# Amphibious water-monitoring robot

**What and why**
Lake wardens, water boards and park authorities sample water from boats or by wading. They need an unmanned tracked robot that drives down the bank, swims a set route, measures and climbs out again. Each one is built to order for one customer, who must be able to repair it with common tools and catalogue spares.

**Goals**
- Volume: 30 a year.
- Route: 3 km and 3 hours on one charge. Follows a programmed route or a hand control, and sends its readings live.
- Carries 2 kg of sensor payload, normally a five-parameter sonde 42 mm in diameter and 290 mm long (12 V, RS-485).
- Afloat, the sensor tips reach 200 mm below the surface. Ashore they are protected.
- The sonde comes out for calibration without tools.

**Bank and water**
- Climbs a 20° bank, and holds there with the power off.
- Passes over a 30 mm stone lying between its tracks.
- Works in fresh water with silt, mud and weed.
- Stays afloat and upright with a flooded hull.

**Limits**
- At most 1,100 mm long, 850 mm wide and 600 mm high, for gates and estate cars.
- At most 40 kg ready to run, carried by two people.
- 24 V system, to suit customers' chargers. Battery fuses placed to ABYC E-11.
- An emergency stop within reach halts all motion.

**Appearance**
- It works in public parks and carries the programme's turtle mascot, whose head shows from the bank which way the robot points.

**Making it**
We have a general workshop for metal and plastics: machining, sheet work, welding, printing, forming and assembly. Subcontractors cover casting, moulding, forging, composites, heat treatment, coating and circuit boards, and the usual catalogue houses supply the rest.

The designer's answer:

## What the bank and the water ask

My mass budget is 30 kg, but adding up the pieces gives nearer 34 kg, so I size for 34.

- **Bank:** 34 kg on 20° pulls back with 334 N × sin 20° = 114 N. At a sprocket pitch radius of 42.5 mm that is 2.4 N m per track, or 4.9 N m if one track does all the work.
- **Water:** 3 km in 3 hours is 0.28 m/s.
- **Stalled track:** I limit the drive to 12 N m, so the belt pulls with 12 / 0.0425 = 282 N.
- **Carrying:** one end may take the whole weight, 340 N.

## Choices that set the layout

| Question | Chosen | Alternative, and why it loses |
|---|---|---|
| Thrust afloat | Cups on the tracks paddle; track speeds steer | Two thrusters: two more drives, hung among weed beside a keel that clears the ground by only 51 mm |
| Hull | Folded, welded aluminium | Moulded plastic: a large mould for 30 a year, and metal inserts at every drive and frame mounting |
| Sensor depth | Sonde lowered through a well | Fixed sonde: 200 mm below the surface is 49 mm below the ground line |
| Sprocket support | Own shaft and bearings | Sprocket on the gearbox's 12 mm shaft: 282 N at 84 mm from the wall gives 140 MPa, and loads the gearbox bearings |
| Track | Catalogue conveyor belt with added cups | Moulded rubber track: a special tool for 60 tracks a year |

## Keeping the return run out of the water

A paddling track cancels its own thrust if its upper run is also wet, so the hull must float high. It is 800 mm long and 452 mm wide, with both ends raked to lie inside the tracks' ramps. At 97 mm draught its side profile is about 71,000 mm², so it displaces 32 litres, less 0.8 for the well. The immersed tracks carry the rest (estimate). The waterline is then 151 mm above the ground amidships, and the upper rollers' axles are at 190 mm.

I expect about two degrees of trim by the stern. That puts the drive shafts at the waterline, so their seals must be good.

## A drive shaft at the waterline

A 24 V brushless motor gives 0.4 N m. Through a 20:1 gearbox at 80% efficiency that is 6.4 N m, rated at 6. At 180 rpm, 19 teeth of 14 mm pitch move the belt at 0.8 m/s, so 65% slip in the water is allowable. A spring-applied brake holds 0.4 × 20 = 8 N m without power.

The 15 mm shaft runs in two 6002 bearings, 29 mm apart between centres. The track's middle is 56.5 mm outside the outer one:

- Outer bearing: 282 × 85.5 / 29 = 831 N, against a catalogue static rating of about 2.8 kN.
- Shaft there: 282 N × 56.5 mm = 16 N m, or 48 MPa in bending.

A V-ring keeps silt off two lip seals. Whatever passes them drips from a weep hole towards a leak sensor. Inside the wall, a 4.76 mm doubler and two stringers spread the pull to transom and rib. The jaw coupling, rated 12.5 N m, has little margin over the 12 N m peak, so the driver's current limit must be set from measured stall torque.

## Keeping the track on its wheels

Each belt has 138 acetal links. Every third link carries a bar with two cups outside and a guide lug inside. The lug is 37 mm wide and runs between paired wheels 39 mm apart. Windows through the belt let the sprocket teeth push mud out.

In soft mud the 20 mm cups sink in fully. With 37 mm under the keel that would leave 17 mm, and a 30 mm stone would strike. So the road wheels sit low enough for 51 mm, which leaves 31 mm. The idlers stand far enough aft for the belt to close on its 138 links.

Between road wheels a stone can lift the belt. After 1.3 mm the lugs meet a polyethylene strip under the lower rail. Rollers and road wheels are polyethylene tyres on acetal hubs, running on stainless shoulder screws and wetted by the water. They need no seals, but silt will wear them.

## Lowering the sonde

A tubular actuator with 150 mm stroke and 50 N of force moves the 2 kg payload (20 N) down a 4 inch tube welded through the hull. Stowed, the sonde's tip is 11 mm above the keel's face. Two acetal discs slide in the tube with 0.75 mm of play. A hard side push ends in the tube's wall, which limits how far the actuator's rod can bend. The sonde only hangs by its collar, so it rides up if it meets the bed.

## The turtle as a hatch

The dome is plastic and sits above the metal lid, so antenna and beacon work under it. Four shoulder screws in keyholes hold the turtle. Turned by 5° it lifts off, and the sonde is in reach without tools.

## Materials and processes at 30 a year

| Pieces | Material and process | What it asks of the shape |
|---|---|---|
| Hull, trays, lid | 5052 sheet, laser-cut, folded | Few bends, 2 mm inside radius |
| Track frames | 6061 square tube, sawn, drilled, welded | Posts drilled and bosses tapped after welding |
| Sprocket hubs, bearing housings, motor mounts | 6061 bar, turned | Bearing seats in one chucking |
| Drive shafts | 420 stainless, hardened and ground | Separate land for the seals |
| Sprocket rings, idlers | Acetal, turned and milled | Round blanks |
| Cup bars, guide lugs | Glass-filled nylon, injection moulded | Draft; 2,760 of each a year justify tools |
| Deck, dome, rim, head | ABS or acrylic sheet, formed | Rounded edges; 3° draft on skirt, rim and head |
| Feet | ASA, printed | One flat face to print on |

Belts, gearmotors, bearings, seals, actuator, sonde, battery and most electronics are catalogue parts, so a customer can replace them. The control board is our own.

## Cables and the stop button

Battery power goes aft along the port wall, most signals along the starboard one. Three fuses sit in the bow plate, about 150 mm of lead from the battery. The stop button feeds the contactor coil, the brakes and the lift, so pressing it stops all three drives and lets the brakes close. The plugs for sonde, lift, beacon and stop button differ in coding or poles, so none fits another's socket in the lid.

## Building and servicing it

1. Weld the hull.
2. Lower each gearmotor in, push its bearing cartridge in from outside, and screw the two together through the wall.
3. Fit the sprocket hubs with their inner rings, bolt on the track frames with inner wheels only, slide the closed belts on sideways, then add the outer wheels and outer sprocket rings.
4. Fit foam, trays, battery and harness, then lid, lift and sonde.
5. Fit the deck, and turn the turtle into place.

Charging socket and fuses are reached from outside. For the battery, six screws and the stop button's plug free the deck, ten thumb screws the hatch, and four screws the straps.

## Check against the brief

| Target | Verdict |
|---|---|
| 1,100 × 850 × 600 mm | Met: about 968 × 750 × 538, tracks at full tension |
| 40 kg, two carriers | Met: budget 30, piece sum about 34. With 340 N mid-span on its 236 mm, a grab bar sees 57 MPa, where welded 6061 yields at about 105 |
| 3 hours | To be tested: at an estimated mean of 140 W, 480 Wh / 140 W = 3.4 h |
| 3 km | To be tested: needs 0.28 m/s, and slip is only estimated |
| 20° bank | Torque met: 6 N m rated, 8 held, 4.9 needed on one track before friction; grip to be tested |
| 30 mm stone | Met on firm ground: 51 mm under the keel. Not shown in soft mud: 31 mm is left where the 20 mm cups sink in fully, and if the belts sink too, the road wheels must sit lower |
| 2 kg payload | Lift met: 20 N of its 50 N. The sonde fitted weighs 0.7 kg, so draught with the full 2 kg is to be tested |
| Sensors 200 mm down, protected ashore | About 220 by calculated draught, to be tested afloat; protection met, stowed inside the tube |
| Sonde out without tools | Met: the turtle turns off by hand, and the unplugged sonde lifts out by its bail |
| Flooded hull | To be tested: 22 litres of foam, estimated 5 kg to spare, floating stern down. Whether it stays upright must be calculated first |
| Weed and silt | To be tested |
| Emergency stop | One button, on the deck 180 mm from its port edge, cuts all three drives; stopping to be tested. Afloat it is out of reach and the robot drifts on. Question to the buyer: is a radio stop needed? |
| 24 V, fuses | Fuses met: about 150 mm of lead, where ABYC E-11 allows 178. The battery is 24 V lithium-ion; the buyer must confirm that the customers' chargers suit it |
| Common tools, catalogue spares | Partly missed: pieces of our own, such as cup bars and control board, must come from us. Question to the buyer: will a set of them, delivered with each robot, do? Common hand tools serve, with a puller for the drive bearings |
| Route, hand control, live data | Equipment fitted; to be tested |
| Turtle and heading | Met: the head is at the bow side |

Two weak spots stay open. There is no pump or bulkhead, so a leak is reported but not fought; the flooded hull's stability decides whether one must be added. The mass budget is exceeded, which uses up freeboard; pieces must get lighter, or the draught be proved at full payload. A third bars release: the brakes have no hand release, so a dead robot is carried, or towed afloat, and a hand caught in a track stays caught after the stop. Each brake needs a release that is worked from outside without power and lets the brake close when let go; its way through the hull must be sealed. This need is missed until the force and travel that open the brake are known, and a sealed pull from there to a handle is worked out. The hull's sides at the frame bosses are still to be tested with a track stalled in reverse, when the belt pulls its idlers aft with up to 564 N.

The model that follows still has brakes that can't be freed by hand. They must be put right, and the questions to the buyer answered, before it is released for building.

design.py (build123d, millimetres) builds the pieces and their assembly, and ends with product, the parts list, where each made piece names the folder of its shop programs. Its other words: bodies: what moves as one, the first standing still; joins: how the copies of a body hold; joints: a tree, each at 0 in the pose drawn; stops: copies that meet at the end of a range; couples: gears, screws, belts and cables; rolls: how it runs on the floor; cables: drawn only; order: each copy with the way it comes from, and how far; show: about six seconds of the product at work; along: threaded on before the wire is fixed; yearly: how many are made in a year; spec: the ratings, loads, sizes and flows of such a product; drives: what moves each axis; tools: tool points with their payload; balances: it walks, flies, swims or balances. Part 1 of 4:

FILE: design.py
"""Amphibious tracked water-monitoring robot. x points to the bow, y to port, z up from the ground."""
import math
from functools import cache

from build123d import *


# ---------------------------------------------------------------- sizes

# Sheet and tube stock
LIGHT, THIN, SHEET, THICK = 1.21, 1.52, 1.9, 3.04
BEND_R = 2.0
TUBE, TUBE_WALL, TUBE_R = 25.4, 1.6, 1.0
PITCH = {3: 0.5, 4: 0.7, 5: 0.8, 6: 1.0, 8: 1.25}
CORE = {3: 2.5, 4: 3.3, 5: 4.2, 6: 5.0, 8: 6.8}
CLEAR = {3: 3.4, 4: 4.5, 5: 5.5, 6: 6.6}
CLINCH = {4: (5.4, 7.9), 5: (6.4, 8.7)}  # shank and body of a self-clinching nut
CHAMFER = 0.5

# Deck cover
DECK_Z, DECK_H, DECK_WALL, DRAFT = 370, 80, 2.4, 3
DECK_STERN, DECK_BOW, DECK_HALF, DECK_WIDEST = -466, 500, 375, 70
DECK_END_R, DECK_SIDE_R, DECK_CORNER_R = 1100, 3000, 142
BEVEL_H, BEVEL_LEAN, BEVEL_R = 17, 55, 14
DECK_OPENING = 248  # under the dome
DECK_SCREW_XS, DECK_SCREW_Y = (-364, 8, 380), 190
DECK_WASHER_D, DECK_WASHER_T = 24, 2
DECK_FOAM_Y, DECK_FOAM_UP = 252, 6  # flotation fills the cover's sides from here out, and from so far above the skirt's edge
STOP_AT, STOP_HEAD, STOP_DEPTH = (60, 195), (40, 24), 30  # to port of the turtle's head, beside a pillar

# Turtle
DOME_X, DOME_R, DOME_WALL, DOME_CENTRE = -115, 149, 2, 19
RIM_R, RIM_H, RIM_WALL, RIM_EDGE, RIM_OPENING = 154, 22, 2.6, 4, 256
HEAD_X, HEAD_R, HEAD_CENTRE, HEAD_WALL = 205, 102, 27, 2.4  # from the dome's axis
FOOT_R, FOOT_RISE, FOOT_ROOT, FOOT_TIP, FOOT_EDGE = 48, 7, 135, 174, 7
FOOT_ANGLES = (60, 132, -132, -60)
FOOT_WALL, FOOT_SOLE, GLUE_GAP = 4, 16, 0.1
LOCK_R, LOCK_TURN, KEYHOLE_D, KEYHOLE_W = 163, 5, 12, 7.938  # bayonet under the feet: the turtle is turned so far and lifted off
LOCK_HEAD, LOCK_SHOULDER, LOCK_THREAD = (11, 2.7), (7, 3), 7  # DIN 923 M5
INSERT_D, INSERT_L = 6, 8
PLUNGER_D, PLUNGER_PRESS, PLUNGER_L, PLUNGER_BALL, DETENT_D, DETENT_ANGLE = 6, 0.1, 7, 5, 4, -8

# Hull
HULL_STERN, HULL_BOW, HULL_HALF, HULL_BOTTOM, HULL_TOP = -407, 393, 226, 54, 311
FLOOR_Z, WALL_Y = HULL_BOTTOM + SHEET, HULL_HALF - SHEET
BOW_RAKE = (148, 45)  # height of the knuckle, and lean below it: both ends of the hull lie inside the tracks' ramps
STERN_RAKE = (109, 55)
FLANGE_W, FLANGE_R, LID_SCREW_OUT, LID_END_PITCH = 20, 14, 11, 78
GASKET_T, GASKET_FITTED, LID_T = 4, 2.6, LIGHT
BUSH_D, BUSH_FLANGE, BUSH_RIM, BUSH_HOLE, BUSH_EDGE = 10, 14.287, 1, 11, 0.2
FLANGE_Z = HULL_TOP + THICK
LID_Z = FLANGE_Z + GASKET_FITTED
LID_TOP = LID_Z + LID_T
LID_SEAT = LID_TOP + BUSH_RIM
LID_SCREW_XS = [DECK_SCREW_XS[0] + i * (DECK_SCREW_XS[1] - DECK_SCREW_XS[0]) / 5 for i in range(11)]
LID_SCREW_Y = HULL_HALF + LID_SCREW_OUT
LID_ROWS = {  # by the way that each edge faces
    (0, 1): [(x, LID_SCREW_Y) for x in LID_SCREW_XS], (0, -1): [(x, -LID_SCREW_Y) for x in LID_SCREW_XS],
    (-1, 0): [(HULL_STERN - LID_SCREW_OUT, i * LID_END_PITCH) for i in range(-3, 4)],
    (1, 0): [(HULL_BOW + LID_SCREW_OUT, i * LID_END_PITCH) for i in range(-3, 4)]}
LID_SCREWS = [screw for row in LID_ROWS.values() for screw in row]
BATTERY_X = 211
HATCH_L, HATCH_W, HATCH_LAP, HATCH_R = 170, 250, 20, 8  # the clear opening over the battery, and the sealing land round it
HATCH_SCREWS = [(i * (HATCH_L + HATCH_LAP) / 2, j * (HATCH_W + HATCH_LAP) / 6) for i in (-1, 0, 1) for j in (-3, -1, 1, 3) if i or abs(j) == 3]
HATCH_Z = LID_TOP + GASKET_FITTED
KEEL, KEEL_HALF, KEEL_T, KEEL_R = (-215, 85), 90, 2.66, 50  # doubles the floor round the well and under the centre of mass
KEEL_Z = HULL_BOTTOM - KEEL_T  # a 30 mm stone passes under it even where the cups sink into mud
KEEL_PLUG_D, KEEL_PLUG_X, KEEL_PLUG_PITCH = 10, 5, 45  # nine plug welds make plate and floor bend as one
GRAB_D, GRAB_OUT, GRAB_Z, GRAB_Y, GRAB_RIM, GRAB_FOOT = 19.05, 34, 295, 118, 4, 272  # a bar to carry and tow by, behind the skirt at each end
BILGE_UP, BILGE_HEAD, BILGE_DEPTH = 26, (20, 8), 12  # drain plug, so far up the stern's rake
SOUNDER_AT, SOUNDER_FACE, SOUNDER_DEPTH = (-172, -52), 28, 32  # flush with the keel plate
HULL_SEAL_T, HULL_SEAL_FITTED = 1.5, 1.2  # under the flanges of drain plug and sounder
BEAM_W, BEAM_H, BEAM_END = 24, 16, LID_SCREW_Y + 8
PILLAR_FLATS, PILLAR_H, PILLAR_TAP = 12.7, DECK_Z - DECK_WALL - LID_SEAT - THIN, 12
RIB_W, RIB_TIP, RIB_KNEE, RIB_TOP, RIB_SEAT, RIB_LIMBER = 38, 10, 164, 306, 22, 8
PANEL_Z, PANEL_D, PANEL_DEPTH = 259, 22, 50  # in the bow plate, below the skirt's edge, in IEC 60947 holes of 22.3
PANEL_YS = {"Main switch": 100, "Control fuse": 48, "Main fuse": 0, "Charge fuse": -48, "Charging socket": -100}
VENT_D, VENT_Y, VENT_Z = 12, -170, 291  # in the transom, behind the skirt
FOAM_T, BOW_FOAM_L = 40, 360
SIDE_FOAM_ZS, BOW_FOAM_ZS = (61, 301), (152, 238)
FOAM_Y = WALL_Y - FOAM_T

# Track: modular belt with a cup bar and a guide lug on every third link
TRACK_Y, BELT_W, BELT_T, LINK, CLEATS, LINKS_PER_CLEAT = 310, 75, 9, 14, 46, 3
TRACK_PHASE = 18  # where the first cup bar stands along the belt
BARREL_D, WINDOW_PLAY, HINGE_NOTCH = 8, 2.5, 1.2  # the teeth drive on the hinges' barrels, in open windows that are so much wider on each side
CUP_D, CUP_H, CUP_Y, CUP_WALL, MOULD_DRAFT, MOULD_FILLET = 29, 20, 22.5, 1.7, 0.8, 1
BRIDGE_W, BRIDGE_T, WEB_H, WEB_T, CUP_FLOOR, MUD_SLOT = 14, 3, 16, 2, 2.2, (5, 10)
PEG_D, PEG_H, PEG_Y = 4, 3, 11
LUG_L, LUG_W, LUG_H, LUG_WALL, LUG_LEAN, LUG_SEAT, LUG_NUT = 11.6, 37, 10, 1.7, 3, 2.2, 7.1  # with a pocket for an ISO 10511 M4 nut
CLEAT_HOLE = 4.3
WHEEL_GAP = 19.5  # each wheel of a pair stands this far from the track's middle
RIDE = 0.02  # the belt rides so far off the wheels

# Wheels, as (x, z) of their axles
SPROCKET, IDLER = (-367, 164), (436, 132)
ROLLER_Z, ROLLER_XS, ROLLER_D, TYRE_W, TYRE_EDGE = 190, (-166, 123, 363), 60, 18, 2.5
ROAD_XS = (262, -16, -294)
ROAD_Z = CUP_H + BELT_T + RIDE + ROLLER_D / 2
HUB_D, HUB_SEAT, HUB_RIM, HUB_SUNK, HUB_RECESS, HUB_NECK, HUB_PRESS = 41, 38, 3, 2, 22, 18, 0.1
BARB_H, BARB_L, BARB_LEAD = 0.4, 2.5, 1.5
AXLE_D, AXLE_BORE, AXLE_L, IDLER_AXLE_L, END_PLAY = 10, 10.15, 16, 30, 0.2  # ISO 7379 shoulder screws
AXLE_BOSS_D, AXLE_BOSS_L = 15.875, 32
IDLER_D, IDLER_TREAD, IDLER_EDGE = 82, 62, 2
IDLER_POCKET_R, IDLER_POCKET_W, IDLER_POCKET_DEPTH = 18, 15.875, 18  # a ring pocket in its inner face
FLANGE_Y = BELT_W / 2 + 1  # inner face of the stern disc and the idler's flange

# Track frame
RAIL_END, AXLE_BOSS_HOLE, JACK_HOLE = 12, 16, 6.6
# Posts are drilled and bosses tapped after welding, from one pattern; a boss may stand 2 off its place, and a screw 1.5
FRAME_BOSS_HOLE, FRAME_SCREW_HOLE = 20, 9
TOP_RAIL = (-248, ROLLER_XS[-1] + RAIL_END)
RAMP_L, RAMP_DROP = 68, 16  # the top rail's tail dips under the guide lugs where they climb from the sprocket
RAMP_ANGLE = math.degrees(math.atan2(RAMP_DROP, RAMP_L))
LOW_RAIL = (ROAD_XS[-1] - RAIL_END, ROAD_XS[0] + RAIL_END)
STRIP_W, STRIP_T, STRIP_LEAD, STRIP_XS = 25, 6, 60, (-272, -142, 8, 126, 244)  # wear strip under it
STRIP_SINK, STRIP_PILOT, SUNK_HEAD = 11, 3.3, 8.4  # for ISO 7050 ST4.2 screws
POST_XS, POST_BOLT_ZS = (225, -50, -232), (138, 102)
POST = (ROAD_Z + TUBE / 2, ROLLER_Z - TUBE / 2)
RIB_XS = POST_XS[::2]
FRAME_BOLTS = [(x, z) for z in POST_BOLT_ZS for x in RIB_XS]
FRAME_BOSS_D, FRAME_BOSS_L, FRAME_BOSS_TAP = 15.875, TRACK_Y + TUBE / 2 - TUBE_WALL - HULL_HALF, 16
FRAME_BOSS_BORE, FRAME_BOSS_HOLLOW = 9, 86  # from its dry end
SIDE_FOAM = (RIB_XS[1] + 10, RIB_XS[0] - 10)
FRAME_WASHER = 20
RAIL_VENT = 4  # drains each post through the lower rail

# Tensioner
ARM_W, ARM_H, ARM_TAIL, ARM_NOSE, ARM_KNEE, ARM_EDGE = 27, 18, 268, 14, 396, 6
SLACKEN, TIGHTEN = 20, 5
CLAMP_XS, JACK_Z, JACK_NUT_L = (300, 340), 167, 12
ARM_TOP = POST[1]
ARM_SLOTS = [(ARM_TAIL + JACK_NUT_L + CLEAR[6] / 2, CLAMP_XS[0] + SLACKEN), (CLAMP_XS[1] - TIGHTEN, CLAMP_XS[1] + SLACKEN)]

# Sprocket
TEETH, RING_T, RING_BORE, RING_BOLTS, RING_BODY_D = 19, 12, 26, 40, 72
PITCH_R = LINK / (2 * math.sin(math.pi / TEETH))
TIP_R, TOOTH_W, TOOTH_LEAD = 45, 8, (3, 1.2)  # each side of a tooth's tip is bevelled so high and so deep
SEAT_R, SEAT_ANGLE, FLANK_R, FLANK_ANGLE = BARREL_D / 2 + 0.1, 66, 20, 16  # the gap's form to ISO 606, as for a roller chain
WINDOW = (WHEEL_GAP - WINDOW_PLAY, WHEEL_GAP + TOOTH_W + WINDOW_PLAY)  # from the track's middle; lugs, disc and idlers let the belt run 1.2 aside
RING_BOLT_ANGLES = (45, 125, -125, -45)  # uneven, so a ring fits one way only and both rings' teeth are in line
COUNTERBORE_D, COUNTERBORE_H = 9.5, 5.5
SPROCKET_HUB_D, KEY_W, KEY_L, KEY_SEAT, KEYWAY_TOP = 50, 5, 36, 3, 9.8  # DIN 6885 key
WAIST_D, WAIST_W, HUB_BACK = 26, 9, WHEEL_GAP + 8  # the hub ends inside the inner ring, which shrouds the V-ring
BACKING_D, BACKING_T = RING_BODY_D, FLANGE_Y - WHEEL_GAP - RING_T
DISC_D, DISC_T, DISC_SLOTS, DISC_SLOT_IN, DISC_SLOT_OUT = 100, 5, 8, (15, 2.6), (27.5, 5.2)
DISC_FLAT = 5  # the flat that turns it with the shaft

# Drive, as distances from the centre line
SHAFT_D, SHAFT_SLIP, SHAFT_COLLAR, STUB_D = 15, 14.97, 18.5, 12
STUB_KEY_W, STUB_KEY_L, STUB_KEY_SEAT, STUB_KEYWAY_TOP = 4, 10, 2.5, 7.8  # DIN 6885 key
BEARING_D, BEARING_W, BEARING_YS = 32, 9, (220, 249)  # 6002
SEAL_D, SEAL_W, SEAL_YS = 30, 7, (260, 267)  # DIN 3760 15 x 30 x 7
HOUSING_D, HOUSING_FLANGE, HOUSING_SPIGOT, HOUSING_NOSE, HOUSING_LIP, HOUSING_BOLTS = 72, 8, 40, 40, 27, 52
GUARD_BORE, GUARD_T, V_RING_D, V_RING_W, V_RING_GRIP = 17, 3, 23, 4.5, 0.3  # an ISO 7089 M16 washer shuts the seals' bore, and a V-ring VA-15 runs on it
HOUSING_START, HOUSING_END, BONDED_SEAL_T = 215.5, SEAL_YS[1] + SEAL_W + GUARD_T, 1
ORING_BORE, ORING_CORD, GROOVE_W, GROOVE_DEPTH = 62, 2, 2.8, 1.5
CLIP_Y, CLIP_T, CLIP_GROOVE_D, CLIP_GROOVE_W = TRACK_Y - HUB_BACK, 1, 14.3, 1.1  # DIN 471 15 x 1
BORE_CLIP_Y, BORE_CLIP_T, BORE_GROOVE_D, BORE_GROOVE_W = 218.5, 1.2, 33.7, 1.3  # DIN 472 32 x 1.2
COUPLING_D, COUPLING_L, COUPLING_HUB, COUPLING_Y = 30, 35, 11, 182.5
SHAFT_START, SHAFT_END = COUPLING_Y + COUPLING_L - COUPLING_HUB, TRACK_Y + FLANGE_Y + DISC_T + END_PLAY
GEARBOX_D, GEARBOX_L, GEARBOX_PILOT, GEARBOX_BOLTS, GEARBOX_SHAFT = 52, 52, 32, 40, 16
MOTOR_W, MOTOR_L, MOTOR_CORNER, BRAKE_D, BRAKE_L, ENCODER_L = 57, 76, 6, 52, 24, 20  # a brushless NEMA 23 motor of this length gives 0.4 N m
GEARBOX_Y = COUPLING_Y + COUPLING_HUB - GEARBOX_SHAFT
DOUBLER, DOUBLER_T, STRINGER_W = 2 * (SPROCKET[0] - HULL_STERN - SHEET), 4.76, 28
DOUBLER_Y = WALL_Y - DOUBLER_T
MOUNT_D, MOUNT_FLANGE_D, MOUNT_FLANGE, MOUNT_FLOOR, MOUNT_RELIEF = 54, 62, 16, 6, 9.525
WEEP_D, WEEP_Y = 4, GEARBOX_Y + MOUNT_FLOOR + 10

# Probe lift
WELL_D, WELL_WALL, WELL_FLANGE_D, WELL_SCREW_R = 101.6, 1.6, 150, 62
WELL_BORE = WELL_D - 2 * WELL_WALL
CLAMP_ANGLES, MAST_ANGLES, AFT_ANGLES = (120, -120), (35, 70, -35, -70), (155, -155)
STROKE, ACTUATOR_X, ACTUATOR_D, ACTUATOR_L, ACTUATOR_Z, ROD_D, ROD_L = 150, -26, 36, 240, 246, 16, 180
SONDE_X, SONDE_D, SONDE_L, SONDE_Z = 22, 42, 290, 62
SONDE_COLLAR, GUARD_H, GUARD_SLOT, BAIL_X, BAIL_W, BAIL_H, BAIL_WIRE = 48, 80, 14, -9, 28, 70, 3
CARRIAGE_D, CARRIAGE_T, CARRIAGE_Z, DRAIN_D, DRAIN_AT = WELL_BORE - 1.5, 8, 218, 12, (13, 34)
SONDE_HOLE, SPACER_FLATS, SPACER_L, SPACER_AT = SONDE_D + 1, 7, 70, (-10, 36)
GUIDE_Z = CARRIAGE_Z + CARRIAGE_T + SPACER_L
CLAMP_T, CLAMP_BAR, CLAMP_EAR, CLAMP_SCREW_X, CLAMP_TIP, CLAMP_CORNER, SLIT = 9.53, (-48, -3, 62), (-70, 14), -59, 21, 5, 5
MAST_W, MAST_H, MAST_WEB, MAST_SEAT, MAST_END = 52, 70, 74, 95, 114
MAST_PATH = [(52, SHEET / 2), (MAST_WEB, SHEET / 2), (MAST_WEB, MAST_H - SHEET / 2), (MAST_END, MAST_H - SHEET / 2)]
SOCKET_D, SOCKET_R, SOCKET_PLUG = 16, 94, 42  # M16 x 1.5, and how far a mated plug stands from the lid's top
SOCKET_ANGLES = {"sonde": -15, "lift": 180, "beacon": -105, "stop": 142, "antenna": 105, "aerial": -142}
AERIAL_H, AERIAL_PLUG = 105, 24

# Trays and what they carry
TRAY_BOSS_D, TRAY_BOSS_H, TRAY_BOSS_TAP, TRAY_LIP = 12.7, 25, 11, 14
TRAY_Z = FLOOR_Z + TRAY_BOSS_H
TRAY_TOP = TRAY_Z + THIN
BATTERY_L, BATTERY_W, BATTERY_H, PAD_T, PAD_FITTED, PAD_W, BUFFER_H = 110, 226, 100, 3, 2.1, 20, 9
TRAYS = {  # middle x, length, half width, screws at +-x and +-y
    "power": (-255, 130, 148, 54, 132),
    "control": (36, 176, 148, 78, 132),
    "battery": (BATTERY_X, 170, BATTERY_W / 2 + PAD_FITTED + THIN, 74, 70)}
TRAY_WINDOWS = {  # y, length, width; air and bilge water pass through them
    "power": [(-35, 66, 96), (55, 38, 34), (112, 80, 44)],
    "control": [(-75, 140, 72), (18, 86, 54), (80, 66, 36)],
    "battery": [(0, 140, 104)]}
UNITS = {  # tray, y, length, width, height
    "Motor driver": ("power", -35, 80, 110, 32),
    "Contactor": ("power", 55, 50, 44, 58),
    "Receiver": ("power", -113, 36, 24, 14),
    "Computer": ("control", 18, 100, 66, 32),
    "Modem": ("control", 80, 80, 44, 24),
    "Inertial unit": ("control", 122, 30, 26, 14)}
EAR_L, EAR_W, EAR_T, PLUG, PLUG_H = 12, 12, 2.5, 9, 8
TERMINALS = {  # each keyed plug on its unit
    "Motor driver": {"plus": (-10, 42), "minus": (30, 42), "port": (-28, 25), "starboard": (-28, -5), "signal": (25, -25), "return": (8, 10)},
    "Contactor": {"in": (-12, 9), "out": (-10, -14), "coil": (15, -10)},
    "Receiver": {"signal": (8, 0), "aerial": (-8, 0)},
    "Computer": {"board": (-5, -12), "modem": (35, -15), "imu": (-35, 20)},
    "Modem": {"usb": (30, 5), "antenna": (-20, 5)},
    "Inertial unit": {"usb": (0, 0)}}
FUSES = [name for name in PANEL_YS if name.endswith("fuse")]
BATTERY_PLUGS = {**{name: (42, PANEL_YS[name]) for name in FUSES}, "minus": (10, 24), "charge minus": (10, -24)}
BATTERY_TOP = TRAY_TOP + PAD_FITTED + BATTERY_H
STRAP_W, STRAP_END = 25, 84
BOARD_L, BOARD_W, BOARD_T, BOARD_Y, BOARD_HOLE, STANDOFF_H = 136, 100, 1.6, -75, 3.2, 8
BOARD_SCREWS = [(x, y) for x in (-63, 0, 63) for y in (-45, 45)]
BOARD_Z = TRAY_Z + STANDOFF_H
BOARD_PLUGS = {  # pin 1 of each socket
    "supply": (-55, 42), "lift": (-41, 42), "sonde": (-16, 42), "beacon": (12, 42), "computer": (30, 42), "leak": (48, 42),
    "stop": (-54, -42), "coil": (-42, -42), "driver": (-27, -42), "port encoder": (10, -42), "starboard encoder": (27, -42), "receiver": (44, -42),
    "port brake": (-11, -42), "starboard brake": (-5, -33), "sounder": (2, 22)}
LANE_Y, LANE_Z, LANE_STEP, SADDLE_XS, SADDLE_H = FOAM_Y - 8, 219, 8, (-195, -65), 72
LEAK_AT, LEAK_SIZE = (-305, -LANE_Y), (30, 20, 6)  # at the floor's aft end, where the motor mounts drip
LOOP_Z = 154  # the lid's leads hang down to here, so that it lifts 250 with them plugged


# ---------------------------------------------------------------- shared geometry

def polar(radius, degrees):
    return radius * math.cos(math.radians(degrees)), radius * math.sin(math.radians(degrees))


def bolt_circle(d, start=45):
    return [polar(d / 2, start + 90 * i) for i in range(4)]


def turned(*outline):
    """Revolves the half section (r, z) about z into the part that is being built."""
    with BuildSketch(Plane.XZ, mode=Mode.PRIVATE) as section:
        Polygon(*outline, align=None)
    return revolve(Plane.XZ * section.sketch_local, Axis.Z)


def drill_depth(size, depth):
    return depth + 2 * PITCH[size]


@cache
def blind_hole(d, depth, core=None, core_depth=None):
    """A drilled hole that goes down from z = 0, with the drill's point; with core, a tapped one."""
    r, deep = (core or d) / 2, core_depth or depth
    step = [(d / 2, -depth), (r, -depth)] if core else []
    with BuildPart() as hole:
        turned((0, 0), (d / 2, 0), *step, (r, -deep), (0, -deep - r / math.tan(math.radians(59))))
    return hole.part


def tapped_hole(size, depth):
    return blind_hole(size, depth, CORE[size], drill_depth(size, depth))


def bent_section(path, t):
    """The section of a strip that is folded along the middle line path."""
    ways = [(Vector(b) - Vector(a)).normalized() for a, b in zip(path, path[1:])]
    normals = [Vector(-w.Y, w.X) for w in ways]
    mitres = [normals[0], *((a + b) / (1 + a.dot(b)) for a, b in zip(normals, normals[1:])), normals[-1]]
    left, right = ([Vector(p) + m * (s * t / 2) for p, m in zip(path, mitres)] for s in (1, -1))
    with BuildSketch() as section:
        Polygon(*right, *left[::-1], align=None)
        for i in range(1, len(path) - 1):
            inner, outer = (left, right) if ways[i - 1].cross(ways[i]).Z > 0 else (right, left)
            fillet(section.vertices().sort_by_distance(inner[i])[0], BEND_R)
            fillet(section.vertices().sort_by_distance(outer[i])[0], BEND_R + t)
    return Plane.YZ * section.sketch


def channel_path(half, height, t):
    return [(t / 2 - half, height), (t / 2 - half, t / 2), (half - t / 2, t / 2), (half - t / 2, height)]


def rake_run(rake, z):
    """How far a raked end's outer face lies inside its knuckle, at the height z."""
    knuckle, lean = rake
    return (knuckle - z) * math.tan(math.radians(lean))


def end_path(rake):
    """The middle line of bow plate or transom, as (height, way inboard), from the floor to the rim."""
    knuckle, lean = rake
    foot = Vector(FLOOR_Z, rake_run(rake, FLOOR_Z)) + polar(SHEET / 2, 90 - lean)
    return [(foot.X, foot.Y), (knuckle + SHEET / 2 * math.tan(math.radians(lean / 2)), SHEET / 2), (HULL_TOP, SHEET / 2)]


def bilge_plane():
    """On the transom's rake, in its own coordinates: the middle of the drain's hole, with z outward."""
    foot, knuckle, _ = (Vector(0, *p) for p in end_path(STERN_RAKE))
    up = (knuckle - foot).normalized()
    out = up.cross(Vector(1, 0, 0))
    return Plane(foot + up * BILGE_UP + out * (SHEET / 2), x_dir=(1, 0, 0), z_dir=out)


def end_wheels():
    """(x, z, radius) of the wheels that turn the belt, after the sprocket."""
    return [*((x, ROLLER_Z, ROLLER_D / 2) for x in ROLLER_XS[::2]), (*IDLER, IDLER_TREAD / 2), *((x, ROAD_Z, ROLLER_D / 2) for x in ROAD_XS[::2])]


def belt_course():
    """The belt's hinge line round the wheels, clockwise from the top of the sprocket: (length, point at a distance) of each stretch."""
    wheels = [(*SPROCKET, PITCH_R), *((x, z, r + RIDE + BELT_T / 2) for x, z, r in end_wheels())]
    pairs = list(zip(wheels, wheels[1:] + wheels[:1]))
    spans = [math.dist(a[:2], b[:2]) for a, b in pairs]
    headings = [math.atan2(b[1] - a[1], b[0] - a[0]) + math.asin((b[2] - a[2]) / d) for (a, b), d in zip(pairs, spans)]

    def rim(wheel, heading):
        return Vector(wheel[0] - wheel[2] * math.sin(heading), 0, wheel[1] + wheel[2] * math.cos(heading))

    course = []
    for (a, b), heading, following in zip(pairs, headings, headings[1:] + headings[:1]):
        start, run = rim(a, heading), rim(b, heading) - rim(a, heading)
        course.append((run.length, lambda s, start=start, run=run: start + run.normalized() * s))
        per_radian = LINK / (2 * math.asin(LINK / (2 * b[2])))  # links are chords
        course.append((per_radian * ((heading - following) % math.tau), lambda s, b=b, heading=heading, k=per_radian: rim(b, heading - s / k)))
    return course


def belt_pins():
    course, count = belt_course(), CLEATS * LINKS_PER_CLEAT
    total = sum(length for length, _ in course)
    pins = []
    for i in range(count):
        s = (TRACK_PHASE + (i - 0.5) * total / count) % total
        for length, point in course:
            if s <= length:
                pins.append(point(s))
                break
            s -= length
    return pins


PINS = belt_pins()
# A plane in the middle of each link: x along the belt, z outward
LINKS = [Plane((a + b) / 2, x_dir=b - a, z_dir=(b - a).cross(Vector(0, 1, 0))) for a, b in zip(PINS, PINS[1:] + PINS[:1])]
WELL_SCREWS = [polar(WELL_SCREW_R, a) for a in CLAMP_ANGLES + MAST_ANGLES + AFT_ANGLES]
SOCKETS = {name: Vector(DOME_X, 0) + polar(SOCKET_R, a) for name, a in SOCKET_ANGLES.items()}
RING_SCREWS = [polar(RING_BOLTS / 2, a) for a in RING_BOLT_ANGLES]
KEYHOLES = [[Vector(DOME_X, 0) + polar(LOCK_R, a + turn) for turn in (0, LOCK_TURN)] for a in FOOT_ANGLES]  # locked and free
DETENTS = [Vector(DOME_X, 0) + polar(LOCK_R, a + DETENT_ANGLE) for a in FOOT_ANGLES]
SPACERS = [(SPACER_AT[0], s * SPACER_AT[1]) for s in (1, -1)]
DECK_SCREWS = [(x, s * DECK_SCREW_Y) for s in (1, -1) for x in DECK_SCREW_XS]
LID_HOLES = LID_SCREWS + [(DOME_X + x, y) for x, y in WELL_SCREWS]
BEAM_PATH = channel_path(BEAM_W / 2, BEAM_H, THIN)
HULL_PATH = channel_path(HULL_HALF, HULL_TOP - HULL_BOTTOM, SHEET)
STRAP_H = BATTERY_TOP - TRAY_TOP + THIN / 2
STRAP_PATH = [(-STRAP_END, THIN / 2), (-(BATTERY_L + THIN) / 2 - 0.5, THIN / 2), (-(BATTERY_L + THIN) / 2 - 0.5, STRAP_H)]
STRAP_PATH += [(-y, z) for y, z in STRAP_PATH[::-1]]


def tray_screws(tray):
    x, y = TRAYS[tray][3:]
    return [(i * x, j * y) for j in (1, -1) for i in (1, -1)]


def tray_path(tray):
    return channel_path(TRAYS[tray][2], TRAY_LIP, THIN)


def unit_screws(tray):
    return [(s * (length + EAR_L) / 2, y) for on, y, length, _, _ in UNITS.values() if on == tray for s in (1, -1)]


# ---------------------------------------------------------------- deck and turtle

def deck_plan(inset):
    with BuildSketch() as plan:
        with Locations((DECK_WIDEST, DECK_HALF - DECK_SIDE_R)):
            Circle(DECK_SIDE_R - inset)
        with Locations((DECK_WIDEST, DECK_SIDE_R - DECK_HALF)):
            Circle(DECK_SIDE_R - inset, mode=Mode.INTERSECT)
        for centre in (DECK_BOW - DECK_END_R, DECK_STERN + DECK_END_R):
            with Locations(Location((centre, 0, 0), 90)):
                Circle(DECK_END_R - inset, mode=Mode.INTERSECT)
        fillet(plan.vertices(), DECK_CORNER_R - inset)
    return plan.sketch


def deck_body(wall, below=0):
    """The cover as a solid, wall inside its skin, from below under the skirt's edge."""
    knee = DECK_H - BEVEL_H - wall * math.sin(math.radians(DRAFT + BEVEL_LEAN) / 2) / math.cos(math.radians(BEVEL_LEAN - DRAFT) / 2)
    with BuildPart() as body:
        extrude(Pos(0, 0, -below) * deck_plan(wall - below * math.tan(math.radians(DRAFT))), knee + below, taper=DRAFT)
        extrude(body.faces().sort_by(Axis.Z)[-1], DECK_H - wall - knee, taper=BEVEL_LEAN)
        levels = body.edges().filter_by(Plane.XY).group_by(Axis.Z)
        fillet(levels[-1] + levels[-2], BEVEL_R - wall)
    return body.part


def make_deck_cover():
    skin, room = deck_body(0), deck_body(DECK_WALL, 1)
    with BuildPart() as cover:
        add(skin)
        add(room, mode=Mode.SUBTRACT)
        with BuildSketch(Plane.XY.offset(DECK_H)):
            with Locations((DOME_X, 0)):
                Circle(DECK_OPENING / 2)
            with Locations(*DECK_SCREWS):
                Circle(CLEAR[6] / 2)
            for locked, free in KEYHOLES:
                SlotCenterPoint((locked + free) / 2, free, KEYHOLE_W)
                with Locations(free):
                    Circle(KEYHOLE_D / 2)
            with Locations(*DETENTS):
                Circle(DETENT_D / 2)
            with Locations(STOP_AT):
                Circle(PANEL_D / 2 + 0.15)
        extrude(amount=-2 * DECK_WALL, mode=Mode.SUBTRACT)
    return cover.part


def make_deck_foam(side):
    """Poured into the upturned cover behind a dam, and sealed. It floats the swamped robot upright, and backs the skirt."""
    room = deck_body(DECK_WALL)
    with BuildPart() as foam:
        add(room)
        split(bisect_by=Plane((0, side * DECK_FOAM_Y, 0), z_dir=(0, side, 0)))
        split(bisect_by=Plane.XY.offset(DECK_FOAM_UP))
    return foam.part


def make_deck_washer():
    with BuildPart() as washer:
        with BuildSketch():
            Circle(DECK_WASHER_D / 2)
            Circle(CLEAR[5] / 2, mode=Mode.SUBTRACT)
        extrude(amount=DECK_WASHER_T)
    return washer.part


def make_dome():
    """About its centre; it stands on the rim."""
    with BuildPart() as dome:
        Sphere(DOME_R)
        Sphere(DOME_R - DOME_WALL, mode=Mode.SUBTRACT)
        split(bisect_by=Plane.XY.offset(RIM_H + GLUE_GAP - DOME_CENTRE))
    return dome.part


def rim_body(wall, below=0):
    with BuildPart() as body:
        with BuildSketch(Plane.XY.offset(-below)):
            Circle(RIM_R - wall + below * math.tan(math.radians(DRAFT)))
        extrude(amount=RIM_H - wall + below, taper=DRAFT)
        fillet(body.edges().sort_by(Axis.Z)[-1], RIM_EDGE - wall)
    return body.part


def make_rim():
    skin, room = rim_body(0), rim_body(RIM_WALL, 1)
    with BuildPart() as rim:
        add(skin)
        add(room, mode=Mode.SUBTRACT)
        Cylinder(RIM_OPENING / 2, 4 * RIM_H, mode=Mode.SUBTRACT)
        split(bisect_by=Plane.XY.offset(GLUE_GAP))
    return rim.part


@cache
def shell_room():
    """What rim and dome take up, with room for glue; head and feet are shaped to it."""
    with BuildPart() as room:
        add(rim_body(-GLUE_GAP, 1))
        with Locations((0, 0, DOME_CENTRE)):
            Sphere(DOME_R + GLUE_GAP)
    return Rot(0, 0, 180) * room.part


def head_body(wall, below=0):
    """A ball on a collar that leans by the draft, about the dome's axis."""
    r, lean = HEAD_R - wall, math.tan(math.radians(DRAFT))
    centre = Vector(HEAD_X, HEAD_CENTRE)
    brow = centre + polar(r, DRAFT)
    with BuildPart() as body:
        with BuildSketch(Plane.XZ):
            with BuildLine():
                Polyline(centre + (0, r), (HEAD_X, -below), (brow.X + lean * (brow.Y + below), -below), brow)
                RadiusArc(brow, centre + (0, r), -r)
            make_face()
        revolve(axis=Axis((HEAD_X, 0, 0), (0, 0, 1)))
    return body.part


def make_head():
    skin, hollow, room = head_body(0, -GLUE_GAP), head_body(HEAD_WALL, 1), shell_room()
    with BuildPart() as head:
        add(skin)
        add([hollow, room], mode=Mode.SUBTRACT)
    return head.part


def make_foot():
    """About the dome's axis, pointing along x; hollow toward the dome."""
    room = shell_room()
    with BuildPart() as foot:
        with BuildSketch(Plane.YZ.offset(FOOT_ROOT)):
            with BuildLine():
                Polyline((-FOOT_R, FOOT_RISE), (-FOOT_R, 0), (FOOT_R, 0), (FOOT_R, FOOT_RISE))
                ThreePointArc((FOOT_R, FOOT_RISE), (0, FOOT_RISE + FOOT_R), (-FOOT_R, FOOT_RISE))
            make_face()
        extrude(amount=FOOT_TIP - FOOT_ROOT, dir=(1, 0, 0))
        fillet(foot.faces().sort_by(Axis.X)[-1].edges().sort_by(Axis.Z)[1:], FOOT_EDGE)
        with BuildSketch(Plane.YZ.offset(FOOT_ROOT)):
            with Locations((0, FOOT_RISE)):
                Circle(FOOT_R - FOOT_WALL)
            with Locations((0, FOOT_SOLE + FOOT_R)):
                Rectangle(2 * FOOT_R, 2 * FOOT_R, mode=Mode.INTERSECT)
        extrude(amount=FOOT_TIP - FOOT_WALL - FOOT_ROOT, mode=Mode.SUBTRACT)
        add(room, mode=Mode.SUBTRACT)
        for angle, d, depth in ((0, INSERT_D, INSERT_L + 1.5), (DETENT_ANGLE, PLUNGER_D, PLUNGER_L)):
            with Locations(polar(LOCK_R, angle)):
                Cylinder(d / 2, 2 * depth, mode=Mode.SUBTRACT)
    return foot.part


def make_deck_beam():
    """Lies across the lid, along its own x, and takes a load on the deck to the hull's rim."""
    section = bent_section(BEAM_PATH, THIN)
    with BuildPart() as beam:
        extrude(section, BEAM_END, both=True)
        for x, d in ((LID_SCREW_Y, CLEAR[5]), (DECK_SCREW_Y, 5)):
            with Locations((x, 0), (-x, 0)):
                Cylinder(d / 2, 4 * THIN, mode=Mode.SUBTRACT)
    return beam.part


PILLAR_MOUTH = 6.5


def make_deck_pillar():
    hole = tapped_hole(5, PILLAR_TAP)
    with BuildPart() as pillar:
        with BuildSketch():
            RegularPolygon(PILLAR_FLATS / 2, 6, major_radius=False)
        extrude(amount=PILLAR_H)
        with Locations(Plane.XY.offset(PILLAR_H), Plane.XY.rotated((180, 0, 0))):
            add(hole, mode=Mode.SUBTRACT)
            CounterSinkHole(5 / 2, PILLAR_MOUTH / 2, PILLAR_TAP, 90)
    return pillar.part


# ---------------------------------------------------------------- hull

def make_hull_shell():
    """Floor and both sides; z = 0 is the hull's bottom."""
    section = Pos(HULL_STERN, 0, 0) * bent_section(HULL_PATH, SHEET)
    side, bilge = Plane.XZ.shift_origin((0, 0, -HULL_BOTTOM)), FLOOR_Z + BEND_R
    heel, toe = HULL_STERN + rake_run(STERN_RAKE, bilge), HULL_BOW - rake_run(BOW_RAKE, bilge)
    knuckles = [(HULL_BOW, BOW_RAKE[0]), (HULL_STERN, STERN_RAKE[0])]
    with BuildPart() as shell:
        extrude(section, HULL_BOW - HULL_STERN, dir=(1, 0, 0))
        with BuildSketch(side) as profile:
            Polygon((heel, bilge), (heel, 0), (toe, 0), (toe, bilge), knuckles[0], (HULL_BOW, DECK_Z), (HULL_STERN, DECK_Z), knuckles[1], align=None)
            fillet([profile.vertices().sort_by_distance(p)[0] for p in knuckles], BEND_R + SHEET)
            with Locations(SPROCKET):
                Circle(HOUSING_SPIGOT / 2 + 0.15, mode=Mode.SUBTRACT)
                with Locations(*bolt_circle(HOUSING_BOLTS)):
                    Circle(CLEAR[5] / 2, mode=Mode.SUBTRACT)
            with Locations(*FRAME_BOLTS):
                Circle(AXLE_BOSS_HOLE / 2, mode=Mode.SUBTRACT)
        extrude(amount=HULL_HALF + 1, both=True, mode=Mode.INTERSECT)
        with Locations((DOME_X, 0)):
            Cylinder(WELL_D / 2 + 0.15, 4 * SHEET, mode=Mode.SUBTRACT)
        with Locations(SOUNDER_AT):
            Cylinder(PANEL_D / 2 + 0.15, 4 * SHEET, mode=Mode.SUBTRACT)
    return shell.part


def make_keel_plate():
    """Welded under the floor, all round and in every opening; a stone under the centre of mass bears on it, and not on the well's seam."""
    with BuildPart() as plate:
        with BuildSketch():
            with Locations((sum(KEEL) / 2, 0)):
                RectangleRounded(KEEL[1] - KEEL[0], 2 * KEEL_HALF, KEEL_R)
            with Locations((DOME_X, 0)):
                Circle(WELL_D / 2 + 0.15, mode=Mode.SUBTRACT)
            with Locations(SOUNDER_AT):
                Circle(SOUNDER_FACE / 2 + 3, mode=Mode.SUBTRACT)
            with Locations((KEEL_PLUG_X, 0)):
                with GridLocations(KEEL_PLUG_PITCH, KEEL_PLUG_PITCH, 3, 3):
                    Circle(KEEL_PLUG_D / 2, mode=Mode.SUBTRACT)
        extrude(amount=KEEL_T)
    return plate.part


def make_grab_ear():
    """Welded on edge to bow plate or transom, and under the flange. x points away from the hull, y is the height."""
    eye, r = Vector(GRAB_OUT, GRAB_Z), GRAB_D / 2 + GRAB_RIM
    top, nose, under = (eye + polar(r, a) for a in (80, 0, -70))
    with BuildPart() as ear:
        with BuildSketch():
            with BuildLine():
                Polyline(under, (0, GRAB_FOOT), (0, HULL_TOP), (FLANGE_W, HULL_TOP), top)
                ThreePointArc(top, nose, under)
            make_face()
            with Locations(eye):
                Circle(GRAB_D / 2 + 0.05, mode=Mode.SUBTRACT)
        extrude(amount=THICK)
    return ear.part


GRAB_L = 2 * (GRAB_Y + THICK + GRAB_RIM)


def make_grab_bar():
    """For two hands or a tow line."""
    with BuildPart() as bar:
        with BuildSketch():
            Circle(GRAB_D / 2)
            Circle(GRAB_D / 2 - TUBE_WALL, mode=Mode.SUBTRACT)
        extrude(amount=GRAB_L / 2, both=True)
    return bar.part


def end_plate(rake, holes):
    """x runs across the hull, y is the height, and z points inboard. It stands between the sides, with its raked foot on the floor."""
    section = bent_section(end_path(rake), SHEET)
    with BuildPart() as plate:
        extrude(section, WALL_Y, both=True)
        corners = [edge for edge in plate.edges() if abs(edge.length - SHEET) < 0.01 and edge.center().Y < FLOOR_Z + SHEET]
        fillet(corners, BEND_R / math.cos(math.radians(rake[1])))
        with BuildSketch():
            for x, y, d in holes:
                with Locations((x, y)):
                    Circle(d / 2 + 0.15)
        extrude(amount=SHEET, mode=Mode.SUBTRACT)
    return plate.part


def make_bow_plate():
    return end_plate(BOW_RAKE, [(-y, PANEL_Z, PANEL_D) for y in PANEL_YS.values()])


def make_transom():
    plate = end_plate(STERN_RAKE, [(VENT_Y, VENT_Z, VENT_D)])
    with BuildPart() as transom:
        add(plate)
        with Locations(bilge_plane()):
            Cylinder(PANEL_D / 2 + 0.15, 4 * SHEET, mode=Mode.SUBTRACT)
    return transom.part


def lid_outline(hole, opening):
    with BuildSketch() as outline:
        with Locations(((HULL_STERN + HULL_BOW) / 2, 0)):
            RectangleRounded(HULL_BOW - HULL_STERN + 2 * FLANGE_W, 2 * (HULL_HALF + FLANGE_W), FLANGE_R)
            if opening:
                RectangleRounded(HULL_BOW - HULL_STERN - 2 * SHEET, 2 * WALL_Y, BEND_R, mode=Mode.SUBTRACT)
        with Locations(*LID_SCREWS):
            Circle(hole / 2, mode=Mode.SUBTRACT)
    return outline.sketch


def make_hull_flange():
    with BuildPart() as flange:
        extrude(lid_outline(CLINCH[5][0], True), THICK)
    return flange.part


def make_lid_gasket():
    with BuildPart() as gasket:
        extrude(lid_outline(BUSH_HOLE, True), GASKET_T)
    return gasket.part


def make_lid():
    with BuildPart() as lid:
        extrude(lid_outline(BUSH_HOLE, False), LID_T)
        with BuildSketch():
            with Locations((DOME_X, 0)):
                Circle(WELL_BORE / 2)
                with Locations(*WELL_SCREWS):
                    Circle(BUSH_HOLE / 2)
            with Locations(*SOCKETS.values()):
                Circle(SOCKET_D / 2 + 0.25)
            with Locations((BATTERY_X, 0)):
                RectangleRounded(HATCH_L, HATCH_W, HATCH_R)
                with Locations(*HATCH_SCREWS):
                    Circle(CLINCH[5][0] / 2)
        extrude(amount=LID_T, mode=Mode.SUBTRACT)
    return lid.part


def hatch_sheet(t, opening):
    with BuildPart() as sheet:
        with BuildSketch():
            RectangleRounded(HATCH_L + 2 * HATCH_LAP, HATCH_W + 2 * HATCH_LAP, HATCH_LAP / 2)
            if opening:
                RectangleRounded(HATCH_L, HATCH_W, HATCH_R, mode=Mode.SUBTRACT)
            with Locations(*HATCH_SCREWS):
                Circle(BUSH_HOLE / 2, mode=Mode.SUBTRACT)
        extrude(amount=t)
    return sheet.part


def make_hatch():
    """Opened by hand. Battery, straps and their screws lie straight below it; lid, beams, lift and masts stay on."""
    return hatch_sheet(LID_T, False)


def make_hatch_gasket():
    return hatch_sheet(GASKET_T, True)


def make_lid_bush():
    """Stands on the flange through lid and gasket: the screw clamps metal, and the foam is squeezed by 35% at most."""
    bore, shank, seat = CLEAR[5] / 2, BUSH_D / 2, LID_TOP - FLANGE_Z
    with BuildPart() as bush:
        turned((bore, 0), (shank - BUSH_EDGE, 0), (shank, BUSH_EDGE), (shank, seat), (BUSH_FLANGE / 2, seat), (BUSH_FLANGE / 2, seat + BUSH_RIM), (bore, seat + BUSH_RIM))
    return bush.part


def make_well():
    with BuildPart() as well:
        with BuildSketch():
            Circle(WELL_D / 2)
            Circle(WELL_BORE / 2, mode=Mode.SUBTRACT)
        extrude(amount=HULL_TOP - KEEL_Z)
    return well.part


def well_ring(hole, t):
    with BuildPart() as ring:
        with BuildSketch():
            Circle(WELL_FLANGE_D / 2)
            Circle(WELL_BORE / 2, mode=Mode.SUBTRACT)
            with Locations(*WELL_SCREWS):
                Circle(hole / 2, mode=Mode.SUBTRACT)
        extrude(amount=t)
    return ring.part


def make_well_flange():
    return well_ring(CLINCH[5][0], THICK)


def make_well_gasket():
    return well_ring(BUSH_HOLE, GASKET_T)


def make_hull_rib():
    """Takes the moment of two frame bosses off the thin wall. x points inboard from the wall, y is the height above the floor."""
    knee, top = RIB_KNEE - FLOOR_Z, RIB_TOP - FLOOR_Z
    with BuildPart() as rib:
        with BuildSketch():
            Polygon((RIB_LIMBER, 0), (RIB_W, 0), (RIB_W, knee), (RIB_TIP, top), (0, top), (0, RIB_LIMBER), align=None)
            with Locations(*[(0, z - FLOOR_Z) for z in POST_BOLT_ZS]):
                Rectangle(2 * RIB_SEAT, FRAME_BOSS_D + 0.2, mode=Mode.SUBTRACT)
        extrude(amount=SHEET)
    return rib.part


def make_doubler():
    """Welded inside the wall, against the transom and between two stringers; bearing housing and motor mount clamp it."""
    with BuildPart() as doubler:
        with BuildSketch():
            Rectangle(DOUBLER, DOUBLER)
            Circle(HOUSING_SPIGOT / 2 + 0.15, mode=Mode.SUBTRACT)
            with Locations(*bolt_circle(HOUSING_BOLTS)):
                Circle(CLEAR[5] / 2, mode=Mode.SUBTRACT)
        extrude(amount=DOUBLER_T)
    return doubler.part


STRINGER = (HULL_STERN + SHEET, RIB_XS[1] - SHEET / 2)


def make_stringer():
    """Stands on the wall above or below a doubler, and takes the moment of the track's pull to transom and rib."""
    with BuildPart() as stringer:
        with BuildSketch():
            Rectangle(STRINGER[1] - STRINGER[0], STRINGER_W)
        extrude(amount=SHEET)
    return stringer.part


def make_frame_boss():
    """Welded through the hull's side into a rib; it reaches into a post and bears on its outer wall. The thread is blind, so the hull stays tight."""
    hole, hollow = tapped_hole(6, FRAME_BOSS_TAP), blind_hole(FRAME_BOSS_BORE, FRAME_BOSS_HOLLOW)
    with BuildPart() as boss:
        with BuildSketch(Plane.XY.offset(FRAME_BOSS_L)):
            Circle(FRAME_BOSS_D / 2)
        extrude(amount=-(FRAME_BOSS_L + SHEET + RIB_SEAT))
        chamfer(boss.edges().filter_by(GeomType.CIRCLE), CHAMFER)
        with Locations((0, 0, FRAME_BOSS_L)):
            add(hole, mode=Mode.SUBTRACT)
        with Locations(Plane((0, 0, -SHEET - RIB_SEAT), z_dir=(0, 0, -1))):
            add(hollow, mode=Mode.SUBTRACT)
    return boss.part


def sleeve_of(d, length, bore):
    with BuildPart() as sleeve:
        Cylinder(d / 2, length, align=(Align.CENTER, Align.CENTER, Align.MIN))
        chamfer(sleeve.edges().filter_by(GeomType.CIRCLE), CHAMFER)
        Hole(bore / 2)
    return sleeve.part

def make_tray_boss():
    """Holds the trays clear of bilge water."""
    hole = tapped_hole(5, TRAY_BOSS_TAP)
    with BuildPart() as boss:
        with BuildSketch():
            Circle(TRAY_BOSS_D / 2)
        extrude(amount=TRAY_BOSS_H)
        chamfer(boss.edges().sort_by(Axis.Z)[-1], CHAMFER)
        with Locations((0, 0, TRAY_BOSS_H)):
            add(hole, mode=Mode.SUBTRACT)
    return boss.part


def foam_block(length, heights):
    with BuildPart() as block:
        Box(length, FOAM_T, heights[1] - heights[0])
    return block.part


def make_side_foam():
    return foam_block(SIDE_FOAM[1] - SIDE_FOAM[0], SIDE_FOAM_ZS)


def make_bow_foam():
    return foam_block(BOW_FOAM_L, BOW_FOAM_ZS)


# ---------------------------------------------------------------- track frame and wheels

def square_tube(start, end, across=(), upright=()):
    """Along x. Each hole is (x, d in the wall at +y or +z, d in the wall opposite); None leaves a wall whole."""
    with BuildPart() as tube:
        with BuildSketch(Plane.YZ.offset(start)):
            RectangleRounded(TUBE, TUBE, TUBE_R)
            Rectangle(TUBE - 2 * TUBE_WALL, TUBE - 2 * TUBE_WALL, mode=Mode.SUBTRACT)
        extrude(amount=end - start)
        for holes, way in ((across, Vector(0, 1, 0)), (upright, Vector(0, 0, 1))):
            for x, *sizes in holes:
                for d, side in zip(sizes, (1, -1)):
                    if d:
                        with Locations(Plane(way * (side * TUBE / 2) + (x, 0, 0), z_dir=way * side)):
                            Cylinder(d / 2, TUBE / 2, mode=Mode.SUBTRACT)
    return tube.part


FOR_AXLE, FOR_BOSS = (AXLE_BOSS_HOLE, AXLE_BOSS_HOLE), (FRAME_SCREW_HOLE, FRAME_BOSS_HOLE)
TUBES = {
    "top rail": (*TOP_RAIL, [(x, *FOR_AXLE) for x in ROLLER_XS], [(x, *FOR_AXLE) for x in CLAMP_XS]),
    "lower rail": (*LOW_RAIL, [(x, *FOR_AXLE) for x in ROAD_XS], [(x, RAIL_VENT, RAIL_VENT) for x in POST_XS] + [(x, None, STRIP_PILOT) for x in STRIP_XS]),
    "post": (*POST, [(z, *FOR_BOSS) for z in POST_BOLT_ZS], []),
    "jack post": (*POST, [(z, *FOR_BOSS) for z in POST_BOLT_ZS], [(JACK_Z, JACK_HOLE, JACK_HOLE)])}


RAMP = Plane((TOP_RAIL[0], 0, TUBE / 2 - RAMP_DROP)).rotated((0, -RAMP_ANGLE, 0))


def make_top_rail():
    tube = square_tube(*TUBES["top rail"])
    with BuildPart() as rail:
        add(tube)
        split(bisect_by=RAMP, keep=Keep.BOTTOM)
    return rail.part


def make_rail_cap():
    """Closes the ramp, and ends level with the rail's top; its seam is dressed flush."""
    with BuildPart() as cap:
        with BuildSketch():
            Rectangle(math.hypot(RAMP_L, RAMP_DROP) - THIN * RAMP_L / RAMP_DROP, TUBE, align=(Align.MIN, Align.CENTER))
        extrude(amount=THIN)
    return cap.part


def make_lower_rail():
    return square_tube(*TUBES["lower rail"])


def make_wear_strip():
    """The guide lugs slide on it where the ground lifts the belt between road wheels; z = 0 lies on the lower rail."""
    (start, end), lead = LOW_RAIL, STRIP_T * math.tan(math.radians(STRIP_LEAD))
    with BuildPart() as strip:
        with BuildSketch(Plane.XZ):
            Polygon((start, 0), (start + lead, -STRIP_T), (end - lead, -STRIP_T), (end, 0), align=None)
        extrude(amount=STRIP_W / 2, both=True)
        with Locations(*[Plane((x, 0, -STRIP_T), z_dir=(0, 0, -1)) for x in STRIP_XS]):
            CounterSinkHole(CLEAR[4] / 2, STRIP_SINK / 2, STRIP_T, 90)
    return strip.part


def make_post():
    return square_tube(*TUBES["post"])


def make_jack_post():
    return square_tube(*TUBES["jack post"])


def make_axle_boss():
    return sleeve_of(AXLE_BOSS_D, AXLE_BOSS_L, 8)


def make_rail_sleeve():
    """Welded flush through the top rail, and tapped for an arm bolt, which a spanner reaches from the side with the track on."""
    return sleeve_of(AXLE_BOSS_D, TUBE, 6)


def make_frame_washer():
    with BuildPart() as washer:
        with BuildSketch():
            RectangleRounded(FRAME_WASHER, FRAME_WASHER, 1)
            Circle(CLEAR[6] / 2, mode=Mode.SUBTRACT)
        extrude(amount=SHEET)
    return washer.part


# The wheels lie along z, which is 0 in the middle of the track.
TYRE_FACE = WHEEL_GAP + TYRE_W
HUB_FACE = TYRE_FACE - HUB_SUNK
HUB_SHOULDER = HUB_FACE - HUB_RIM
HUB_ENDS = (AXLE_BOSS_L / 2 + END_PLAY, AXLE_BOSS_L / 2 + AXLE_L - END_PLAY)
BARB_BACK, BARB_R = WHEEL_GAP + BARB_L, HUB_SEAT / 2 + BARB_H
IDLER_ENDS = (ARM_W / 2 + END_PLAY, ARM_W / 2 + IDLER_AXLE_L - END_PLAY)


def make_tyre():
    r, seat, mouth = ROLLER_D / 2, HUB_SEAT / 2, HUB_D / 2 + 0.1
    with BuildPart() as wheel:
        turned((seat, BARB_BACK + 0.1), (BARB_R + 0.1, BARB_BACK + 0.1), (BARB_R + 0.1, WHEEL_GAP), (r, WHEEL_GAP), (r, TYRE_FACE),
               (mouth, TYRE_FACE), (mouth, HUB_SHOULDER), (seat + CHAMFER, HUB_SHOULDER), (seat, HUB_SHOULDER - CHAMFER))
        fillet(wheel.edges().filter_by(GeomType.CIRCLE).group_by(SortBy.RADIUS)[-1], TYRE_EDGE)
    return wheel.part


def make_wheel_hub():
    """Pressed into its tyre until the barb snaps out behind it; it is the wheel's plain bearing, wetted by the water."""
    bore, seat, (inner, outer) = AXLE_BORE / 2, (HUB_SEAT + HUB_PRESS) / 2, HUB_ENDS
    with BuildPart() as hub:
        turned((bore, inner), (HUB_NECK / 2, inner), (HUB_NECK / 2, WHEEL_GAP), (seat - CHAMFER, WHEEL_GAP), (BARB_R, WHEEL_GAP + BARB_LEAD),
               (BARB_R, BARB_BACK), (seat, BARB_BACK), (seat, HUB_SHOULDER), (HUB_D / 2, HUB_SHOULDER), (HUB_D / 2, HUB_FACE),
               (HUB_RECESS / 2, HUB_FACE), (HUB_RECESS / 2, outer), (bore + CHAMFER, outer), (bore, outer - CHAMFER))
    return hub.part


def idler_blank():
    bore, (inner, outer) = AXLE_BORE / 2, IDLER_ENDS
    with BuildPart() as idler:
        turned((bore, inner), (HUB_NECK / 2, inner), (HUB_NECK / 2, WHEEL_GAP), (IDLER_TREAD / 2 - 1, WHEEL_GAP), (IDLER_TREAD / 2, WHEEL_GAP + 1),
               (IDLER_TREAD / 2, FLANGE_Y), (IDLER_D / 2, FLANGE_Y), (IDLER_D / 2, outer), (bore + CHAMFER, outer), (bore, outer - CHAMFER))
        fillet(idler.edges().filter_by(GeomType.CIRCLE).group_by(SortBy.RADIUS)[-1].sort_by(Axis.Z)[-1], IDLER_EDGE)
    return idler.part


def make_idler():
    blank = idler_blank()
    with BuildPart() as idler:
        add(blank)
        with BuildSketch(Plane.XY.offset(WHEEL_GAP)):
            Circle(IDLER_POCKET_R + IDLER_POCKET_W / 2)
            Circle(IDLER_POCKET_R - IDLER_POCKET_W / 2, mode=Mode.SUBTRACT)
        extrude(amount=IDLER_POCKET_DEPTH, mode=Mode.SUBTRACT)
    return idler.part


def make_idler_arm():
    """Its x and y are the robot's x and z. It slides under the top rail."""
    heading = math.degrees(math.atan2(IDLER[1] - ARM_TOP + ARM_NOSE, IDLER[0] - ARM_KNEE + ARM_NOSE / 3))
    top, nose, under = (Vector(IDLER) + polar(ARM_NOSE, heading + a) for a in (90, 0, -90))
    back = Vector(polar(1, heading)) / math.sin(math.radians(heading))
    knee, crook = top + back * (ARM_TOP - top.Y), under + back * (ARM_TOP - ARM_H - under.Y)
    with BuildPart() as arm:
        with BuildSketch() as side:
            with BuildLine():
                Polyline(top, knee, (ARM_TAIL, ARM_TOP), (ARM_TAIL, ARM_TOP - ARM_H), crook, under)
                ThreePointArc(under, nose, top)
            make_face()
            fillet([side.vertices().sort_by_distance(p)[0] for p in (knee, crook)], 2 * ARM_EDGE)
            with Locations(IDLER):
                Circle(8 / 2, mode=Mode.SUBTRACT)
        extrude(amount=ARM_W / 2, both=True)
        with BuildSketch(Plane.XZ.offset(-ARM_TOP)):
            for start, end in ARM_SLOTS:
                with Locations(((start + end) / 2, 0)):
                    SlotCenterToCenter(end - start, CLEAR[6])
        extrude(amount=ARM_H + 1, mode=Mode.SUBTRACT)
        with BuildSketch(Plane.YZ.offset(ARM_TAIL)):
            with Locations((JACK_Z, 0)):
                Circle(6 / 2)
        extrude(amount=JACK_NUT_L + CLEAR[6] / 2, mode=Mode.SUBTRACT)
    return arm.part


# ---------------------------------------------------------------- track

def make_belt():
    """Bought: acetal links on stainless rods, with two rows of windows right through, between the hinges' barrels; drilled for the cup bars."""
    half, reach = BELT_T / 2, LINK / 2 - HINGE_NOTCH
    skins = []
    for s in (1, -1):
        corners = [link.from_local_coords(p) for link in LINKS for p in ((-reach, 0, s * half), (reach, 0, s * half), (LINK / 2 - 0.1, 0, s * (half - 2 * HINGE_NOTCH)))]
        skins.append([(p.X, p.Z) for p in corners[::-1]])
    rows = [Plane.XZ.offset(side * sum(WINDOW) / 2) for side in (1, -1)]
    with BuildPart() as drills:
        Cylinder(CLEAT_HOLE / 2, BELT_T + 1)
        with Locations((0, PEG_Y), (0, -PEG_Y)):
            Cylinder(PEG_D / 2 + 0.1, BELT_T + 1)
    with BuildPart() as belt:
        with BuildSketch(Plane.XZ):
            Polygon(*skins[0], align=None)
            Polygon(*skins[1], align=None, mode=Mode.SUBTRACT)
        extrude(amount=BELT_W / 2, both=True)
        for side in (1, -1):
            with BuildSketch(Plane.XZ.offset(side * (WHEEL_GAP - 0.2))):
                for x, z, r in end_wheels():
                    with Locations((x, z)):
                        Circle(r + RIDE / 2)
            extrude(amount=side * BELT_W, mode=Mode.SUBTRACT)
        with BuildSketch(*rows):
            Rectangle(4 * DECK_BOW, 4 * ROLLER_Z)
        extrude(amount=(WINDOW[1] - WINDOW[0]) / 2, both=True, mode=Mode.SUBTRACT)
        with BuildSketch(*rows):
            with Locations(*[(pin.X, pin.Z) for pin in PINS]):
                Circle(BARREL_D / 2)
        extrude(amount=(WINDOW[1] - WINDOW[0]) / 2, both=True)
        add([link * drills.part for link in LINKS[::LINKS_PER_CLEAT]], mode=Mode.SUBTRACT)
    return belt.part


def pegs():
    with BuildSketch(mode=Mode.PRIVATE) as roots:
        with Locations((0, PEG_Y), (0, -PEG_Y)):
            Circle(PEG_D / 2)
    return [Plane.XY.rotated((180, 0, 0)) * face for face in roots.faces()]
